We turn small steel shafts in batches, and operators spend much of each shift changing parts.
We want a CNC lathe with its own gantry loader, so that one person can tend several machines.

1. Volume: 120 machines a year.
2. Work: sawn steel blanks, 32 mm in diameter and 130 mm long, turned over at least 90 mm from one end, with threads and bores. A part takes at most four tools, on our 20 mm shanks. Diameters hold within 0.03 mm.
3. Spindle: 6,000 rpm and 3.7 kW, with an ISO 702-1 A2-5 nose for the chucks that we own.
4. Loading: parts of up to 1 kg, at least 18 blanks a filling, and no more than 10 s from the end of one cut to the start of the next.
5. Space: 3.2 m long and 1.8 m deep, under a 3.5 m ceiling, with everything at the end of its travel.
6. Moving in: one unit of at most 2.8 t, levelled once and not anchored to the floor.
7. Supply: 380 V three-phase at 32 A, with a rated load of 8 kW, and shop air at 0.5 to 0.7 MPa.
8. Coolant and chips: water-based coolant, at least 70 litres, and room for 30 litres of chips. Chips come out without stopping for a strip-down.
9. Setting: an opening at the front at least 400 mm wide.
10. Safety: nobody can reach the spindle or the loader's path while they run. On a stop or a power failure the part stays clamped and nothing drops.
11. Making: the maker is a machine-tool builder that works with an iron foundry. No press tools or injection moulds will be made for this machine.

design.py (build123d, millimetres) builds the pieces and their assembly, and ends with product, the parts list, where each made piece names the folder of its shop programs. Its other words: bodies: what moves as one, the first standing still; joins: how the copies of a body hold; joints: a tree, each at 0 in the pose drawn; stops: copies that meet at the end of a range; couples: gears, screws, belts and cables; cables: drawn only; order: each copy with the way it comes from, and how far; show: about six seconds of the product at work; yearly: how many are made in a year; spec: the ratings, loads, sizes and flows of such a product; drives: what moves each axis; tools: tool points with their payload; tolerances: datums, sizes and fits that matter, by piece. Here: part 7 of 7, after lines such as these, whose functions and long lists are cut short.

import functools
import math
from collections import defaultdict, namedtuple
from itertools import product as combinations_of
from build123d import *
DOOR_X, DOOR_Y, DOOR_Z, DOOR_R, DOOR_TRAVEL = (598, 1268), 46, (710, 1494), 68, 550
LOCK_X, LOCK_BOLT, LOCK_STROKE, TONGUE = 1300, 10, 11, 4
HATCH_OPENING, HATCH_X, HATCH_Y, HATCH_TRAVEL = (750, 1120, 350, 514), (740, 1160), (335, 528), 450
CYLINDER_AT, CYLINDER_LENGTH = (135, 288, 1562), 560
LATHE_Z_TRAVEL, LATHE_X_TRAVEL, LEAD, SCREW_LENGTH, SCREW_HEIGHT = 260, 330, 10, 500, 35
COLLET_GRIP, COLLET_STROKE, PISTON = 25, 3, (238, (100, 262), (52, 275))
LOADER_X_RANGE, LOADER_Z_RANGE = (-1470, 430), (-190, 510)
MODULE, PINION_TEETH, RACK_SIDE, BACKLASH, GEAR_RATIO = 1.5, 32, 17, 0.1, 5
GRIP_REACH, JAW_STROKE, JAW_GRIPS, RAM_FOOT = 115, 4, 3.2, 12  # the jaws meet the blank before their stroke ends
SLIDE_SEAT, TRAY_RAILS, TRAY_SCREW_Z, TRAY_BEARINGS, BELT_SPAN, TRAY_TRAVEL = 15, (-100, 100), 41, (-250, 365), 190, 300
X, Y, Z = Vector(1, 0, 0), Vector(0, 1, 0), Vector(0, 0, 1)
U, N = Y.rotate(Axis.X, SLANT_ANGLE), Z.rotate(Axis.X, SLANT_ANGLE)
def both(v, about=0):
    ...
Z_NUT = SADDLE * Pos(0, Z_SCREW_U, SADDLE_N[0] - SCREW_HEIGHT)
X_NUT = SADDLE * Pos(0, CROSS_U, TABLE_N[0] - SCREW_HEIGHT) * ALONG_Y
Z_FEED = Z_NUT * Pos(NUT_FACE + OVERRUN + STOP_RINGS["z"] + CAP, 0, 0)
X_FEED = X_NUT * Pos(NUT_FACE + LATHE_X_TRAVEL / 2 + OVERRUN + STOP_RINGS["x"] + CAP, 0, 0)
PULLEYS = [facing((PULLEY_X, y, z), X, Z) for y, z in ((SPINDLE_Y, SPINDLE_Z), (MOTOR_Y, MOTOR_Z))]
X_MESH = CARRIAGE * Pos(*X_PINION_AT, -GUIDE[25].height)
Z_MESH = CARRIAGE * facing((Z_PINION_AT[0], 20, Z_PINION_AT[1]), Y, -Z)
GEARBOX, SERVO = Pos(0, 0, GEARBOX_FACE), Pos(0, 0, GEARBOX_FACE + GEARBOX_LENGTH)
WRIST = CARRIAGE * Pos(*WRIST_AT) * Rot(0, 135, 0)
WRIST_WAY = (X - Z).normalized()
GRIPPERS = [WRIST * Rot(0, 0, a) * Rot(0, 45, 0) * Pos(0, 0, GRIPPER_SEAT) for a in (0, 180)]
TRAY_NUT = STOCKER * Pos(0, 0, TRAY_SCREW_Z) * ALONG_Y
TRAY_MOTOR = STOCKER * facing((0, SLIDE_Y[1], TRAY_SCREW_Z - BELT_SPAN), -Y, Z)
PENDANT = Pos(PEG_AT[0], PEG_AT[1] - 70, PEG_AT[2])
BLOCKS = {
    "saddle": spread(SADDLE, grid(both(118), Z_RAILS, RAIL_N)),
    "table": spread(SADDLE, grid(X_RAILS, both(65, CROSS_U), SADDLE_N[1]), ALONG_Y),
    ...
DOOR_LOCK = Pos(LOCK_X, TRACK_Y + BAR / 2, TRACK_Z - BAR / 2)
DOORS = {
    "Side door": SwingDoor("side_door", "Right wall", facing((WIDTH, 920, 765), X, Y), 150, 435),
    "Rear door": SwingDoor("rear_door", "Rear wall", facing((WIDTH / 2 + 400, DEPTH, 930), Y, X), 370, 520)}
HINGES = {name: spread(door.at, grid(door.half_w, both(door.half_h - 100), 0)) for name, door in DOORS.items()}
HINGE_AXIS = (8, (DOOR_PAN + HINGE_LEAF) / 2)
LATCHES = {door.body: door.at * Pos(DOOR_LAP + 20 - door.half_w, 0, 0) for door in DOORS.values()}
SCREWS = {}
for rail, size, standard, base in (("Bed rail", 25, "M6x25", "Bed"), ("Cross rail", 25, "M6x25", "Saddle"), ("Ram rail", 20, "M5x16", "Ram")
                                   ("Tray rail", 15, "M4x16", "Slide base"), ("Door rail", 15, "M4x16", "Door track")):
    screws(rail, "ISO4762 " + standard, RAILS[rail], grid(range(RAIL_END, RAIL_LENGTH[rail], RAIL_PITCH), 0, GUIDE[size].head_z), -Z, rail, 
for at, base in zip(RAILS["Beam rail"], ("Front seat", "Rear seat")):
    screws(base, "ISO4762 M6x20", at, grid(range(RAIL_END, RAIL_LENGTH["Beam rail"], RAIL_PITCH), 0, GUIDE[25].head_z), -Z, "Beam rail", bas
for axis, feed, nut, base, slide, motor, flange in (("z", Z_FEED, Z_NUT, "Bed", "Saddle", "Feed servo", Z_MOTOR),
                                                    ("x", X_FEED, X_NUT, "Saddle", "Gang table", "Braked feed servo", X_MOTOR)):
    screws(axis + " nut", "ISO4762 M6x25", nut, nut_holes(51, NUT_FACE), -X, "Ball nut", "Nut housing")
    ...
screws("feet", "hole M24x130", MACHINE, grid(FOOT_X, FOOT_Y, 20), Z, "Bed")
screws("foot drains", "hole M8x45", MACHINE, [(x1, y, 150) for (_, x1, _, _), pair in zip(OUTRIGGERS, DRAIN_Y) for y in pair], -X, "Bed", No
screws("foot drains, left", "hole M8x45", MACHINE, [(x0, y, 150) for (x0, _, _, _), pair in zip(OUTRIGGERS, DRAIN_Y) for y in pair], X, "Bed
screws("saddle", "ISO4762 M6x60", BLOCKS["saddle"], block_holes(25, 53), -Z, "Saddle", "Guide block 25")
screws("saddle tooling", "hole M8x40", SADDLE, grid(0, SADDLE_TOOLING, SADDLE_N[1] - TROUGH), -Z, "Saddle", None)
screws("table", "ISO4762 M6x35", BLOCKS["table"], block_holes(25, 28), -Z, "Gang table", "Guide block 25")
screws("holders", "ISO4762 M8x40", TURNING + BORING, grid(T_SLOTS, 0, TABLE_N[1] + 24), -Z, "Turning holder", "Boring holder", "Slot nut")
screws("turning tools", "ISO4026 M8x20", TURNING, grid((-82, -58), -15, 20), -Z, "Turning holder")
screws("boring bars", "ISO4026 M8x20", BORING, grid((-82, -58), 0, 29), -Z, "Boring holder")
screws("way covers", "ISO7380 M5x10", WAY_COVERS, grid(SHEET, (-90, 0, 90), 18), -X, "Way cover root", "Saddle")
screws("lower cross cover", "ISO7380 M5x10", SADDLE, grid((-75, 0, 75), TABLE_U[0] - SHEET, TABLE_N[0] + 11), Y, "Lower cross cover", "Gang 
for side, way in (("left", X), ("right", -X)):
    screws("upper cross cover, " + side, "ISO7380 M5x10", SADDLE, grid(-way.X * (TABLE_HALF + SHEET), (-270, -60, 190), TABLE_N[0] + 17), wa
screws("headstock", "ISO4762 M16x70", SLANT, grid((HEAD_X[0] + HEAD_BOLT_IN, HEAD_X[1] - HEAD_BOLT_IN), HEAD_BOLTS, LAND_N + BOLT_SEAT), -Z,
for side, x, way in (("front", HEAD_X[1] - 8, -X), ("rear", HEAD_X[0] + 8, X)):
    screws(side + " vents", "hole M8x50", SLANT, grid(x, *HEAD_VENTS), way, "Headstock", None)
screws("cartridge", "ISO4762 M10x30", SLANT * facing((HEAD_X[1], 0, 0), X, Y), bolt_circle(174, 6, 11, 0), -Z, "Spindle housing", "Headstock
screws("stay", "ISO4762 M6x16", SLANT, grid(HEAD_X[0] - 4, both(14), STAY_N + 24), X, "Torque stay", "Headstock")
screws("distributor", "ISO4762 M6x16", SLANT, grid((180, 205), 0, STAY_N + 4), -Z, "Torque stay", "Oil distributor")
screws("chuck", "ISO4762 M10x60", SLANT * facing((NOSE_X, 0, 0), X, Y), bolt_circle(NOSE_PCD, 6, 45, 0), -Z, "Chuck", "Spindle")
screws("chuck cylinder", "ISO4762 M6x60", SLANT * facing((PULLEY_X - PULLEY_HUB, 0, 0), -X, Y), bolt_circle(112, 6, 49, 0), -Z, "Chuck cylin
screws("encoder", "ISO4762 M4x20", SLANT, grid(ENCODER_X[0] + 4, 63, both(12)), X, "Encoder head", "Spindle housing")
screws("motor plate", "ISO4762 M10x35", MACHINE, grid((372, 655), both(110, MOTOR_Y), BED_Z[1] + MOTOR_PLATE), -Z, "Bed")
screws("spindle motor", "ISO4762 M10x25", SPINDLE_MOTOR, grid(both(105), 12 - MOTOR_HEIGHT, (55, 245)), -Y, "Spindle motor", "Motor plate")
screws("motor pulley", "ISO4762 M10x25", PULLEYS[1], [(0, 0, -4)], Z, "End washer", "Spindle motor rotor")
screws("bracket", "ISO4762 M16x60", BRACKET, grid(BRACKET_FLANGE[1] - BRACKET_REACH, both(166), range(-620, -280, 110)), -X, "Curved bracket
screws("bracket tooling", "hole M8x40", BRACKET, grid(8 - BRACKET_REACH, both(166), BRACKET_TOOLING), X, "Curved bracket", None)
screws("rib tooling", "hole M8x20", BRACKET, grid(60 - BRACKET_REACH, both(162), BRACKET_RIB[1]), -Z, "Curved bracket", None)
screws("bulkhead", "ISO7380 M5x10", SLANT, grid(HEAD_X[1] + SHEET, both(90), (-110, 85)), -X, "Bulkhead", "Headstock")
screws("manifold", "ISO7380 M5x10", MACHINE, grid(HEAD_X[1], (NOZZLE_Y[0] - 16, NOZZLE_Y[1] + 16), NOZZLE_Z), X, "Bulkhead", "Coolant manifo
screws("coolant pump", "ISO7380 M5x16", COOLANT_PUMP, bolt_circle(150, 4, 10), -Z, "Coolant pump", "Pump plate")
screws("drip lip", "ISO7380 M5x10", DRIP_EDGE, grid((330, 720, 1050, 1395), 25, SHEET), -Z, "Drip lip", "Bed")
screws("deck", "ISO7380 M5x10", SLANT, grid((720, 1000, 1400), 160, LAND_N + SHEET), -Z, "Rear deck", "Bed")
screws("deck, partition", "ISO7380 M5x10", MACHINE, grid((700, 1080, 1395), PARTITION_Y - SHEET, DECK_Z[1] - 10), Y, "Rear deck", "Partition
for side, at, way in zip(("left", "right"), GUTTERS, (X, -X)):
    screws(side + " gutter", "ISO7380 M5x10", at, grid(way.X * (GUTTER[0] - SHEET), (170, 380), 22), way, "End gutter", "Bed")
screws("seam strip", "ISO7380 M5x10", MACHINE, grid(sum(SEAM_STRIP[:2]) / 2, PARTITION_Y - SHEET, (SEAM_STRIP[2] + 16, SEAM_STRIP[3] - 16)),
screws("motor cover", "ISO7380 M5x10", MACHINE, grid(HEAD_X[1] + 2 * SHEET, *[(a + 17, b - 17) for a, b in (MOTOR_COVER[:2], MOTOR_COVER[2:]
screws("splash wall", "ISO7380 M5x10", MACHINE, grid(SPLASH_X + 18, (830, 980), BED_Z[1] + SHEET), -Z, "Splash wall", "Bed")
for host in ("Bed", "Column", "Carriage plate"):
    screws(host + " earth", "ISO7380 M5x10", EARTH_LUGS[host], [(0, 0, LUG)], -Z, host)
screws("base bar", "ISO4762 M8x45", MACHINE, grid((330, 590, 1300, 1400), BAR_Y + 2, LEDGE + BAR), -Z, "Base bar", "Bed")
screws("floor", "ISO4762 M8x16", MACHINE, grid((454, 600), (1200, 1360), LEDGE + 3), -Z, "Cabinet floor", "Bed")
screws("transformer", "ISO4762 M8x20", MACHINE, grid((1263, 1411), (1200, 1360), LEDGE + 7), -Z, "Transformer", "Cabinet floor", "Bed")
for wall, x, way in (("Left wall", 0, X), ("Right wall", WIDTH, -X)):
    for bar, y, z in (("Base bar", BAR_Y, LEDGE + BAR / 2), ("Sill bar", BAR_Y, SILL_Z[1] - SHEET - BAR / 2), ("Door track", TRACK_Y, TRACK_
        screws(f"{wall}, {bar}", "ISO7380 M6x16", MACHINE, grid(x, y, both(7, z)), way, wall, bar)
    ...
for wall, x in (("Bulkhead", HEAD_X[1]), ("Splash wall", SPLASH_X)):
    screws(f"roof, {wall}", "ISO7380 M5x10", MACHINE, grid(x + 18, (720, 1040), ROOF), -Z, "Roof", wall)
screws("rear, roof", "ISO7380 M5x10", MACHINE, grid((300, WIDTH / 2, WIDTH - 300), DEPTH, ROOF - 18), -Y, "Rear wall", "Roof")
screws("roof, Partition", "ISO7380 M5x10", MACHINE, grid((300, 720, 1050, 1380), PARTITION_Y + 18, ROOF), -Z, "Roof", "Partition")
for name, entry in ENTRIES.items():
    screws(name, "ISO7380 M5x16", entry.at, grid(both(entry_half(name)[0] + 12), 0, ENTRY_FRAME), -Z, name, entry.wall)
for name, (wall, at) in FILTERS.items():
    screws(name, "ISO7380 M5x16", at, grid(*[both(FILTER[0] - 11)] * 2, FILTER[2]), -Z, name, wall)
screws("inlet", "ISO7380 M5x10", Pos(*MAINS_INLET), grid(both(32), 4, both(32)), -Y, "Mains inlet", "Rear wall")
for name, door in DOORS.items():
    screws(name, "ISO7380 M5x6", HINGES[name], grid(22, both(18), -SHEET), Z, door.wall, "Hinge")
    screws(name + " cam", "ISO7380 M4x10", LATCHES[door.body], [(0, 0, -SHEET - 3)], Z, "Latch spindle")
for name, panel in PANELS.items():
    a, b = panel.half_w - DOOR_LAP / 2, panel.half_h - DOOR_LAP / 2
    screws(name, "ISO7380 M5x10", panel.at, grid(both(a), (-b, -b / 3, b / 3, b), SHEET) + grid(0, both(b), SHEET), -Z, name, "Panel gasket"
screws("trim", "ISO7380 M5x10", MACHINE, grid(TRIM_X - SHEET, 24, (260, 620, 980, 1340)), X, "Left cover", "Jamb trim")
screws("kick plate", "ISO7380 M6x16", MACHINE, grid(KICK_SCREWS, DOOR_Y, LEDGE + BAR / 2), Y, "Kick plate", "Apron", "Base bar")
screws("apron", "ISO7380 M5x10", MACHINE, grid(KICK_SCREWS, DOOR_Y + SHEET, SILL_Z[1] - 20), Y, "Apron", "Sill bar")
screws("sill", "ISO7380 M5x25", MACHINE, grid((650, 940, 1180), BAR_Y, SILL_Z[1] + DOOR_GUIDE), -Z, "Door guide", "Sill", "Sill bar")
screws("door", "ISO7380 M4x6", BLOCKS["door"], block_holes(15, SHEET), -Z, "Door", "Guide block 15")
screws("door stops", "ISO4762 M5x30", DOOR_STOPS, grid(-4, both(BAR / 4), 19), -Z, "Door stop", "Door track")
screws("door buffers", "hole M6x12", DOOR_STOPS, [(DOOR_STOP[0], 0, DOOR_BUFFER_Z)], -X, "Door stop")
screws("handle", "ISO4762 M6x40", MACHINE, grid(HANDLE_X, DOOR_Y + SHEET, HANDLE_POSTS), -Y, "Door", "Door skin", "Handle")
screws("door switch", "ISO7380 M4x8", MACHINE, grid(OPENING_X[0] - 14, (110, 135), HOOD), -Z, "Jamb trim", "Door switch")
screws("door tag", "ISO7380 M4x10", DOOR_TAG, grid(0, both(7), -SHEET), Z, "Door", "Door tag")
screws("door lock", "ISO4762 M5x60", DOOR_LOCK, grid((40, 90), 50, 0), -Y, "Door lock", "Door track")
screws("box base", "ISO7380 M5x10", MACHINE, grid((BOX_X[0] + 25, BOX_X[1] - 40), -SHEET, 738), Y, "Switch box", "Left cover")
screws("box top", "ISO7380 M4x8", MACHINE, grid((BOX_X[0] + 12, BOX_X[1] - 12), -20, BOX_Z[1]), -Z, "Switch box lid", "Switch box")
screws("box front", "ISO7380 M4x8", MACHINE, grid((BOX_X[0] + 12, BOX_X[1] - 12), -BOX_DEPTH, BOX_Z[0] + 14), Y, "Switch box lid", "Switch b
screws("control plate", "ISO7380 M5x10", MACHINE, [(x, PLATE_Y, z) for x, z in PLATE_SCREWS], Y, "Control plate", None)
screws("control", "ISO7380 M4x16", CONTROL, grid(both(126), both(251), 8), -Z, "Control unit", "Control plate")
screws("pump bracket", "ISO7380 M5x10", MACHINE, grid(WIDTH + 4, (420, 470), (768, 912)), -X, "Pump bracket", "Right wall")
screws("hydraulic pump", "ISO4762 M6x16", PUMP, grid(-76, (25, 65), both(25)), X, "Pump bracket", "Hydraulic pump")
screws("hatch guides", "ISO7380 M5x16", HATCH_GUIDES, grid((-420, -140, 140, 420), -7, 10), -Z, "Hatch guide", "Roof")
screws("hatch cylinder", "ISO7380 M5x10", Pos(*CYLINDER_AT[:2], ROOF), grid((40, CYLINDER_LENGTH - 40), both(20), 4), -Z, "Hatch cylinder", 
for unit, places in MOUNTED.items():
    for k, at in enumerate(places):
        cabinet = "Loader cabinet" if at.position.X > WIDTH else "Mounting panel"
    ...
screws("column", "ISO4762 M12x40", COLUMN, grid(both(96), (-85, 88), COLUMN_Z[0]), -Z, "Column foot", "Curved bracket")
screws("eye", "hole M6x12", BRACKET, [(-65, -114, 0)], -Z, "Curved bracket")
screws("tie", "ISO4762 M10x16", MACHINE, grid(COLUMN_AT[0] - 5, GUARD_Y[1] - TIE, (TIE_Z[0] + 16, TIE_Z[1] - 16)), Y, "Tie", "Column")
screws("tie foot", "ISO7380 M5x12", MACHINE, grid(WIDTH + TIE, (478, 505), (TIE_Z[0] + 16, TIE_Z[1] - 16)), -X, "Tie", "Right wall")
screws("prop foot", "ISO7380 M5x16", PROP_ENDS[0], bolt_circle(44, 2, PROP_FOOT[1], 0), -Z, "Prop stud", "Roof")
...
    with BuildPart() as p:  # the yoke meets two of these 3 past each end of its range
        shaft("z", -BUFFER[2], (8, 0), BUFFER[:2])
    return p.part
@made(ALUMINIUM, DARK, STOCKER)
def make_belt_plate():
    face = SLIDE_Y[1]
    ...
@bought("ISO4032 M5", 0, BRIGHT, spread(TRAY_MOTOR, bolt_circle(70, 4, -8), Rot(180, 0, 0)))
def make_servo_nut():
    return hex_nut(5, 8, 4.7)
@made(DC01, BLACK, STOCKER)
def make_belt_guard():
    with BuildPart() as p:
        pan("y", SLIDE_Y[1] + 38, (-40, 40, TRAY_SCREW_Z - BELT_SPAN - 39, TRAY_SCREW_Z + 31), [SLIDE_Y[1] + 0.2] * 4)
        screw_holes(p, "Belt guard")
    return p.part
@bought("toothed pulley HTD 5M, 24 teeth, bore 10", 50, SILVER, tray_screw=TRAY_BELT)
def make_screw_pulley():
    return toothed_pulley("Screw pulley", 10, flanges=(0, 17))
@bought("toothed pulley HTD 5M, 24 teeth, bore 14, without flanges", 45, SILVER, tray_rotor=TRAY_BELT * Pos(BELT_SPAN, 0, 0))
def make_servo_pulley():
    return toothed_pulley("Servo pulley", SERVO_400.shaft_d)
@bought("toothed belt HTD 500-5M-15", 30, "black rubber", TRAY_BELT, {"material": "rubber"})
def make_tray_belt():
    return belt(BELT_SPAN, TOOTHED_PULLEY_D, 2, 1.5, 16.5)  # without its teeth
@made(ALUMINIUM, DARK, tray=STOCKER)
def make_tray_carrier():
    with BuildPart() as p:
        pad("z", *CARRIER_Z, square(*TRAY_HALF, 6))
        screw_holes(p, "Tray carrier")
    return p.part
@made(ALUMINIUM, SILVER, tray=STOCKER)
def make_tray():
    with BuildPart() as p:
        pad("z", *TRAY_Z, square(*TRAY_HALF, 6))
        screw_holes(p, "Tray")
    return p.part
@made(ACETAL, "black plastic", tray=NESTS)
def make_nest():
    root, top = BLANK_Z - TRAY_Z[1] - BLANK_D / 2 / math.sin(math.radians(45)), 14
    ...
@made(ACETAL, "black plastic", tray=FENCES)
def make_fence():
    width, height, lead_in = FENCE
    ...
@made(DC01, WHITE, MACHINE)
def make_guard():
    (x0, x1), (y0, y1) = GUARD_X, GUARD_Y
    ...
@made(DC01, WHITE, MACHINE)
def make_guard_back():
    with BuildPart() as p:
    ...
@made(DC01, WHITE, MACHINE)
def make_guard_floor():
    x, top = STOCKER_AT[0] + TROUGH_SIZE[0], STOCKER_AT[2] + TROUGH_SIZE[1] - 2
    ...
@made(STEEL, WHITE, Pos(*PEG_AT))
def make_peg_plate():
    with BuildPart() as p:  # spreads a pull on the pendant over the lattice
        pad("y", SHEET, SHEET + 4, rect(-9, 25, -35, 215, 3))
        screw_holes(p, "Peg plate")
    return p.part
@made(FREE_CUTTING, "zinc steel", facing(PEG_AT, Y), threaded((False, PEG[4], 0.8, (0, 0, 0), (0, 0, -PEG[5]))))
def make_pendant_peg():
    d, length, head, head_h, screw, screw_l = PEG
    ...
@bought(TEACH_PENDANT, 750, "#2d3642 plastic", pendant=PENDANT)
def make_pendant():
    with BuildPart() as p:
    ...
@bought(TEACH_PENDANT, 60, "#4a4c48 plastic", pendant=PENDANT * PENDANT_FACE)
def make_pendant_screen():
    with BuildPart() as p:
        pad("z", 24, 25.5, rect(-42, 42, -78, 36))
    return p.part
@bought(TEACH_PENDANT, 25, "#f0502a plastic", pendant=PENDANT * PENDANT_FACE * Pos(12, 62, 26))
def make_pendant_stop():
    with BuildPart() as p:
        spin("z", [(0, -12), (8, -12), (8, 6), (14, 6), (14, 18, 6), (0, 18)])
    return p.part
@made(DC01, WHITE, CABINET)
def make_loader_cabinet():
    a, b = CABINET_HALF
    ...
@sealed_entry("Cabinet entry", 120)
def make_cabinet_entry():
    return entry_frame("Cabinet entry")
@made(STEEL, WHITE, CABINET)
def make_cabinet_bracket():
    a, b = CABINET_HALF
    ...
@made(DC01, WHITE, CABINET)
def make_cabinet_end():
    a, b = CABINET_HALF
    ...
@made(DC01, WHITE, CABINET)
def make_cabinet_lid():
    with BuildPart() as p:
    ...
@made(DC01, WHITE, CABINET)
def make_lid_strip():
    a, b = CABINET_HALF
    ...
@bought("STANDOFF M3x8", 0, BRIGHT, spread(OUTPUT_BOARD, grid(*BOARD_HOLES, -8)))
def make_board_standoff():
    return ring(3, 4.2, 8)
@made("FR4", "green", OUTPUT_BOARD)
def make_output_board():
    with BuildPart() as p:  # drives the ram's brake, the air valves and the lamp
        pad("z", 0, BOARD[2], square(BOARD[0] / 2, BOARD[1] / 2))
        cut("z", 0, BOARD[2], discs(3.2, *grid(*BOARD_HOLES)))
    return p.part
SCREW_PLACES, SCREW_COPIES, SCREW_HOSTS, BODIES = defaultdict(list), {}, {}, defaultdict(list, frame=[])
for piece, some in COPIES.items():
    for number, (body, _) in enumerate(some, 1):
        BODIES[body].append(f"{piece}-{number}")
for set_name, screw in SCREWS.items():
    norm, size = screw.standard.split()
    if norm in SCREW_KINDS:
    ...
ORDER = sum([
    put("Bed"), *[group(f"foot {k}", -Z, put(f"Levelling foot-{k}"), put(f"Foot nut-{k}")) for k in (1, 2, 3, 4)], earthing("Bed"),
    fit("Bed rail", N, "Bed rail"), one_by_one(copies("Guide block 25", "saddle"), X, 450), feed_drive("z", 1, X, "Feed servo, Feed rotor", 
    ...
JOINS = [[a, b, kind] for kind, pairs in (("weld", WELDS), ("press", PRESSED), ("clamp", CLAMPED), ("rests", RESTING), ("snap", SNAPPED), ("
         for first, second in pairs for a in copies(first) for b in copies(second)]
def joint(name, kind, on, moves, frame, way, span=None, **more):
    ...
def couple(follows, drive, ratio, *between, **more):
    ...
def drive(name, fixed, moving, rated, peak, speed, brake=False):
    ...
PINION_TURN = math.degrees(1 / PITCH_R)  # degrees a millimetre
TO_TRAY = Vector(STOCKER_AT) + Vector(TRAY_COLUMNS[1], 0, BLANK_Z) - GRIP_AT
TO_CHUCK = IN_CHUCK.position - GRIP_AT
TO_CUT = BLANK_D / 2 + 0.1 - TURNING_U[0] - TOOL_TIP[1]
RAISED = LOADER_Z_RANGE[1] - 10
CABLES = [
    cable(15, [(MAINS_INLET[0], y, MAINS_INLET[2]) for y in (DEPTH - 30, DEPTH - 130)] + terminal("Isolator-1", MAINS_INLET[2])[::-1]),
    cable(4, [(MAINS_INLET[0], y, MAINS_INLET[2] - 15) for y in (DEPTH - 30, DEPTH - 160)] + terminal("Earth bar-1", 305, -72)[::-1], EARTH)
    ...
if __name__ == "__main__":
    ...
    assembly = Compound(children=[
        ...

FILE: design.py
        *[at * make_dowel("ISO2338 5x24") for at in SCREW_PLACES["ISO2338 5x24"]],  # Dowel 5x24
        *[at * make_dowel("ISO2338 5x50") for at in SCREW_PLACES["ISO2338 5x50"]],  # Dowel 5x50
        *[at * make_dowel("ISO2338 6x30") for at in SCREW_PLACES["ISO2338 6x30"]],  # Dowel 6x30
        *[at * make_dowel("ISO2338 8x20") for at in SCREW_PLACES["ISO2338 8x20"]],  # Dowel 8x20
        *[at * make_dowel("ISO2338 8x80") for at in SCREW_PLACES["ISO2338 8x80"]],  # Dowel 8x80
        *[at * make_dowel("ISO2338 10x35") for at in SCREW_PLACES["ISO2338 10x35"]],  # Dowel 10x35
        *[at * make_dowel("ISO2338 10x50") for at in SCREW_PLACES["ISO2338 10x50"]],  # Dowel 10x50
        *[at * make_dowel("ISO2338 10x60") for at in SCREW_PLACES["ISO2338 10x60"]],  # Dowel 10x60
        *[at * make_screw("ISO4026 M4x8") for at in SCREW_PLACES["ISO4026 M4x8"]],  # Set screw M4x8
        *[at * make_screw("ISO4026 M5x8") for at in SCREW_PLACES["ISO4026 M5x8"]],  # Set screw M5x8
        *[at * make_screw("ISO4026 M6x12") for at in SCREW_PLACES["ISO4026 M6x12"]],  # Set screw M6x12
        *[at * make_screw("ISO4026 M8x20") for at in SCREW_PLACES["ISO4026 M8x20"]],  # Set screw M8x20
        *[at * make_screw("ISO4762 M3x6") for at in SCREW_PLACES["ISO4762 M3x6"]],  # Cap screw M3x6
        *[at * make_screw("ISO4762 M3x25") for at in SCREW_PLACES["ISO4762 M3x25"]],  # Cap screw M3x25
        *[at * make_screw("ISO4762 M3x35") for at in SCREW_PLACES["ISO4762 M3x35"]],  # Cap screw M3x35
        *[at * make_screw("ISO4762 M4x16") for at in SCREW_PLACES["ISO4762 M4x16"]],  # Cap screw M4x16
        *[at * make_screw("ISO4762 M4x20") for at in SCREW_PLACES["ISO4762 M4x20"]],  # Cap screw M4x20
        *[at * make_screw("ISO4762 M4x30") for at in SCREW_PLACES["ISO4762 M4x30"]],  # Cap screw M4x30
        *[at * make_screw("ISO4762 M4x45") for at in SCREW_PLACES["ISO4762 M4x45"]],  # Cap screw M4x45
        *[at * make_screw("ISO4762 M5x12") for at in SCREW_PLACES["ISO4762 M5x12"]],  # Cap screw M5x12
        *[at * make_screw("ISO4762 M5x16") for at in SCREW_PLACES["ISO4762 M5x16"]],  # Cap screw M5x16
        *[at * make_screw("ISO4762 M5x20") for at in SCREW_PLACES["ISO4762 M5x20"]],  # Cap screw M5x20
        *[at * make_screw("ISO4762 M5x25") for at in SCREW_PLACES["ISO4762 M5x25"]],  # Cap screw M5x25
        *[at * make_screw("ISO4762 M5x30") for at in SCREW_PLACES["ISO4762 M5x30"]],  # Cap screw M5x30
        *[at * make_screw("ISO4762 M5x50") for at in SCREW_PLACES["ISO4762 M5x50"]],  # Cap screw M5x50
        *[at * make_screw("ISO4762 M5x60") for at in SCREW_PLACES["ISO4762 M5x60"]],  # Cap screw M5x60
        *[at * make_screw("ISO4762 M6x16") for at in SCREW_PLACES["ISO4762 M6x16"]],  # Cap screw M6x16
        *[at * make_screw("ISO4762 M6x20") for at in SCREW_PLACES["ISO4762 M6x20"]],  # Cap screw M6x20
        *[at * make_screw("ISO4762 M6x25") for at in SCREW_PLACES["ISO4762 M6x25"]],  # Cap screw M6x25
        *[at * make_screw("ISO4762 M6x35") for at in SCREW_PLACES["ISO4762 M6x35"]],  # Cap screw M6x35
        *[at * make_screw("ISO4762 M6x40") for at in SCREW_PLACES["ISO4762 M6x40"]],  # Cap screw M6x40
        *[at * make_screw("ISO4762 M6x60") for at in SCREW_PLACES["ISO4762 M6x60"]],  # Cap screw M6x60
        *[at * make_screw("ISO4762 M8x16") for at in SCREW_PLACES["ISO4762 M8x16"]],  # Cap screw M8x16
        *[at * make_screw("ISO4762 M8x20") for at in SCREW_PLACES["ISO4762 M8x20"]],  # Cap screw M8x20
        *[at * make_screw("ISO4762 M8x25") for at in SCREW_PLACES["ISO4762 M8x25"]],  # Cap screw M8x25
        *[at * make_screw("ISO4762 M8x30") for at in SCREW_PLACES["ISO4762 M8x30"]],  # Cap screw M8x30
        *[at * make_screw("ISO4762 M8x40") for at in SCREW_PLACES["ISO4762 M8x40"]],  # Cap screw M8x40
        *[at * make_screw("ISO4762 M8x45") for at in SCREW_PLACES["ISO4762 M8x45"]],  # Cap screw M8x45
        *[at * make_screw("ISO4762 M8x70") for at in SCREW_PLACES["ISO4762 M8x70"]],  # Cap screw M8x70
        *[at * make_screw("ISO4762 M10x16") for at in SCREW_PLACES["ISO4762 M10x16"]],  # Cap screw M10x16
        *[at * make_screw("ISO4762 M10x25") for at in SCREW_PLACES["ISO4762 M10x25"]],  # Cap screw M10x25
        *[at * make_screw("ISO4762 M10x30") for at in SCREW_PLACES["ISO4762 M10x30"]],  # Cap screw M10x30
        *[at * make_screw("ISO4762 M10x35") for at in SCREW_PLACES["ISO4762 M10x35"]],  # Cap screw M10x35
        *[at * make_screw("ISO4762 M10x60") for at in SCREW_PLACES["ISO4762 M10x60"]],  # Cap screw M10x60
        *[at * make_screw("ISO4762 M12x40") for at in SCREW_PLACES["ISO4762 M12x40"]],  # Cap screw M12x40
        *[at * make_screw("ISO4762 M16x60") for at in SCREW_PLACES["ISO4762 M16x60"]],  # Cap screw M16x60
        *[at * make_screw("ISO4762 M16x70") for at in SCREW_PLACES["ISO4762 M16x70"]],  # Cap screw M16x70
        *[at * make_screw("ISO7380 M4x6") for at in SCREW_PLACES["ISO7380 M4x6"]],  # Button screw M4x6
        *[at * make_screw("ISO7380 M4x8") for at in SCREW_PLACES["ISO7380 M4x8"]],  # Button screw M4x8
        *[at * make_screw("ISO7380 M4x10") for at in SCREW_PLACES["ISO7380 M4x10"]],  # Button screw M4x10
        *[at * make_screw("ISO7380 M4x16") for at in SCREW_PLACES["ISO7380 M4x16"]],  # Button screw M4x16
        *[at * make_screw("ISO7380 M4x20") for at in SCREW_PLACES["ISO7380 M4x20"]],  # Button screw M4x20
        *[at * make_screw("ISO7380 M5x6") for at in SCREW_PLACES["ISO7380 M5x6"]],  # Button screw M5x6
        *[at * make_screw("ISO7380 M5x10") for at in SCREW_PLACES["ISO7380 M5x10"]],  # Button screw M5x10
        *[at * make_screw("ISO7380 M5x12") for at in SCREW_PLACES["ISO7380 M5x12"]],  # Button screw M5x12
        *[at * make_screw("ISO7380 M5x16") for at in SCREW_PLACES["ISO7380 M5x16"]],  # Button screw M5x16
        *[at * make_screw("ISO7380 M5x20") for at in SCREW_PLACES["ISO7380 M5x20"]],  # Button screw M5x20
        *[at * make_screw("ISO7380 M5x25") for at in SCREW_PLACES["ISO7380 M5x25"]],  # Button screw M5x25
        *[at * make_screw("ISO7380 M6x10") for at in SCREW_PLACES["ISO7380 M6x10"]],  # Button screw M6x10
        *[at * make_screw("ISO7380 M6x16") for at in SCREW_PLACES["ISO7380 M6x16"]],  # Button screw M6x16
    ])

product = {
    "name": "CNC lathe with gantry loader",
    "yearly": 120,

    "pieces": PIECES,
    "bodies": BODIES,
    "joins": JOINS,
    "tolerances": {"together": [list(pair) for pair in sorted({(*SCREWS[name].through, SCREWS[name].into) for name in REAMED_TOGETHER})]},
    "joints": [
        joint("loader x", "slide", "frame", "carriage", BLOCKS["carriage"][0], X, LOADER_X_RANGE, after={"loader z": RAISED}),
        joint("loader z", "slide", "carriage", "ram", BLOCKS["ram"][0], Z, LOADER_Z_RANGE, after={"hatch": HATCH_TRAVEL, "loader x": TO_CHUCK.X}),  # its full stroke is over the chuck
        joint("wrist", "hinge", "ram", "wrist", WRIST, WRIST_WAY, (0, 180)),
        joint("grip a", "slide", "wrist", "jaw_1", GRIPPERS[0], -Y, (0, JAW_STROKE)),
        joint("grip a mate", "slide", "wrist", "jaw_2", GRIPPERS[0], Y, (0, JAW_STROKE)),
        joint("grip b", "slide", "wrist", "jaw_3", GRIPPERS[1], Y, (0, JAW_STROKE)),
        joint("grip b mate", "slide", "wrist", "jaw_4", GRIPPERS[1], -Y, (0, JAW_STROKE)),
        joint("x pinion", "hinge", "carriage", "x_pinion", X_MESH * GEARBOX, Z),
        joint("x rotor", "hinge", "carriage", "x_rotor", X_SERVO, Z),
        joint("z pinion", "hinge", "carriage", "z_pinion", Z_MESH * GEARBOX, Y),
        joint("z rotor", "hinge", "carriage", "z_rotor", Z_SERVO, Y),
        joint("tray y", "slide", "frame", "tray", TRAY_NUT, Y, both(TRAY_TRAVEL / 2)),
        joint("tray screw", "hinge", "frame", "tray_screw", TRAY_NUT, Y),
        joint("tray rotor", "hinge", "frame", "tray_rotor", TRAY_MOTOR, Y),
        joint("hatch", "slide", "frame", "hatch", Pos(*CYLINDER_AT), -X, (0, HATCH_TRAVEL)),
        joint("door", "slide", "frame", "door", BLOCKS["door"][0], -X, (0, DOOR_TRAVEL), after={"door lock": LOCK_STROKE}),
        joint("door lock", "slide", "frame", "lock_bolt", DOOR_LOCK * Pos(0, 20, 0), Y, (0, LOCK_STROKE)),
        joint("chip pan", "slide", "frame", "chip_pan", PAN_MIDDLE, X, (0, 2 * PAN_HALF[0]), comes_out=True),
        *[joint(name.lower(), "hinge", "frame", door.body, HINGES[name][0] * Pos(HINGE_AXIS[0], 0, HINGE_AXIS[1]), Plane(door.at).y_dir, (0, 180),
                after={name.lower() + " latch": 90}) for name, door in DOORS.items()],
        *[joint(name.lower() + " latch", "hinge", door.body, door.body + "_cam", LATCHES[door.body], Plane(door.at).z_dir, holds_by=[f"Latch-{k}", f"Latch spindle-{k}"])
          for k, (name, door) in enumerate(DOORS.items(), 1)],
        joint("pendant", "hinge", "frame", "pendant", PENDANT, Y, slack=True),  # it hangs by its eye
        joint("spindle", "hinge", "frame", "spindle", PULLEYS[0], X),
        joint("collet", "slide", "spindle", "draw", PULLEYS[0], X, (0, COLLET_STROKE)),  # pushed out, it springs open and frees the blank; that is not drawn
        joint("spindle rotor", "hinge", "frame", "spindle_rotor", PULLEYS[1], X),
        joint("lathe z", "slide", "frame", "saddle", Z_NUT, X, (-LATHE_Z_TRAVEL, 0)),
        joint("z screw", "hinge", "frame", "z_screw", Z_FEED, X),
        joint("lathe x", "slide", "saddle", "table", X_NUT, U, both(LATHE_X_TRAVEL / 2)),
        joint("x screw", "hinge", "saddle", "x_screw", X_FEED, U),
    ],
    "stops": [{"joint": "door", "at": 0, "between": ["Guide block 15-6", "Door buffer-2"]},
              {"joint": "door", "at": DOOR_TRAVEL, "between": ["Guide block 15-5", "Door buffer-1"]}],
    "couples": [
        couple("x pinion", "loader x", -PINION_TURN, "Pinion-1", "Beam rack-1"),
        couple("x rotor", "x pinion", GEAR_RATIO, "Gearbox input-1", "Gearbox output-1", unit=True),
        couple("z pinion", "loader z", -PINION_TURN, "Pinion-2", "Ram rack-1"),
        couple("z rotor", "z pinion", GEAR_RATIO, "Gearbox input-2", "Gearbox output-2", unit=True),
        # the jaws' racks meet through a pinion inside the gripper, which is not drawn
        couple("grip a mate", "grip a", 1, "Gripper jaw-2", "Gripper jaw-1", unit=True),
        couple("grip b mate", "grip b", 1, "Gripper jaw-4", "Gripper jaw-3", unit=True),
        couple("tray screw", "tray y", -360 / LEAD, "Tray screw-1", "Tray nut-1", unit=True),
        couple("tray rotor", "tray screw", None, "Servo pulley-1", "Screw pulley-1", belt="Tray belt-1"),
        couple("spindle rotor", "spindle", None, "Motor pulley-1", "Spindle pulley-1", belt="Spindle belt-1"),
        couple("z screw", "lathe z", -360 / LEAD, "Ball screw-1", "Ball nut-1", unit=True),
        couple("x screw", "lathe x", -360 / LEAD, "Ball screw-2", "Ball nut-2", unit=True),
    ],
    "drives": [
        drive("loader x", "Loader servo-1", "Loader rotor-1", 250, 750, 1500),  # 1.27 N m x 5 x 0.95 on a pitch radius of 24
        drive("loader z", "Braked loader servo-1", "Braked loader rotor-1", 250, 500, 1500, brake=True),  # its peak is limited for the grippers' sake
        drive("wrist", "Rotary cylinder-1", "Rotary table-1", 1.8, 2.2, 360),
        drive("grip a", "Gripper-1", "Gripper jaw-1", 130, 155, 40),
        drive("grip b", "Gripper-2", "Gripper jaw-3", 130, 155, 40),
        drive("tray y", "Tray servo-1", "Tray rotor-1", 340, 1000, 250),  # 0.64 N m on a lead of 10
        drive("hatch", "Hatch cylinder-1", "Piston rod-1", 200, 245, 500),
        drive("door lock", "Door lock-1", "Lock bolt-1", 10, 15, 100),
        drive("spindle", "Spindle motor-1", "Spindle motor rotor-1", 23, 35, 36000),
        drive("collet", "Chuck cylinder-1", "Chuck piston-1", 13000, 14300, 15),  # 25 bar on a ring of 100 by 52
        drive("lathe z", "Feed servo-1", "Feed rotor-1", 2700, 8000, 267),  # 4.8 N m on a lead of 10
        drive("lathe x", "Braked feed servo-1", "Braked feed rotor-1", 2700, 8000, 333, brake=True),
    ],
    "tools": [{"on": f"Gripper-{k}", "at": list((at * Pos(0, 0, VEE_Z)).position), "payload_kg": 1} for k, at in enumerate(GRIPPERS, 1)],
    "cables": CABLES,
    "order": ORDER,
    "show": [
        {"move": {"loader x": TO_TRAY.X, "tray y": 100, "lathe z": -145, "lathe x": TO_CUT, "spindle": -720}, "seconds": 0.8},
        {"move": {"loader z": TO_TRAY.Z, "lathe z": -230, "spindle": -1440}, "seconds": 0.5},
        {"move": {"grip a": JAW_GRIPS}, "seconds": 0.2},
        {"move": {"grip a": 0}, "seconds": 0.2},
        {"move": {"loader z": RAISED, "lathe z": 0, "lathe x": 0, "spindle": -2160}, "seconds": 0.9},
        {"move": {"loader x": TO_CHUCK.X, "hatch": HATCH_TRAVEL, "wrist": 180}, "seconds": 1.3},
        {"move": {"loader z": TO_CHUCK.Z}, "seconds": 0.8},
        {"move": {"grip b": JAW_GRIPS}, "seconds": 0.2},
        {"move": {"collet": COLLET_STROKE}, "seconds": 0.2},
        {"move": {"loader x": TO_CHUCK.X + COLLET_GRIP + 10}, "seconds": 0.2},
        {"move": {"grip b": 0, "collet": 0}, "seconds": 0.2},
        {"move": {"loader z": RAISED}, "seconds": 0.7},
        {"move": {"loader x": 0, "hatch": 0, "wrist": 0, "tray y": 0}, "seconds": 1.2},
        {"move": {"loader z": 0}, "seconds": 0.6},
    ],
    "spec": {"grams": 2300000, "volts": 380, "watts": 8000},
}
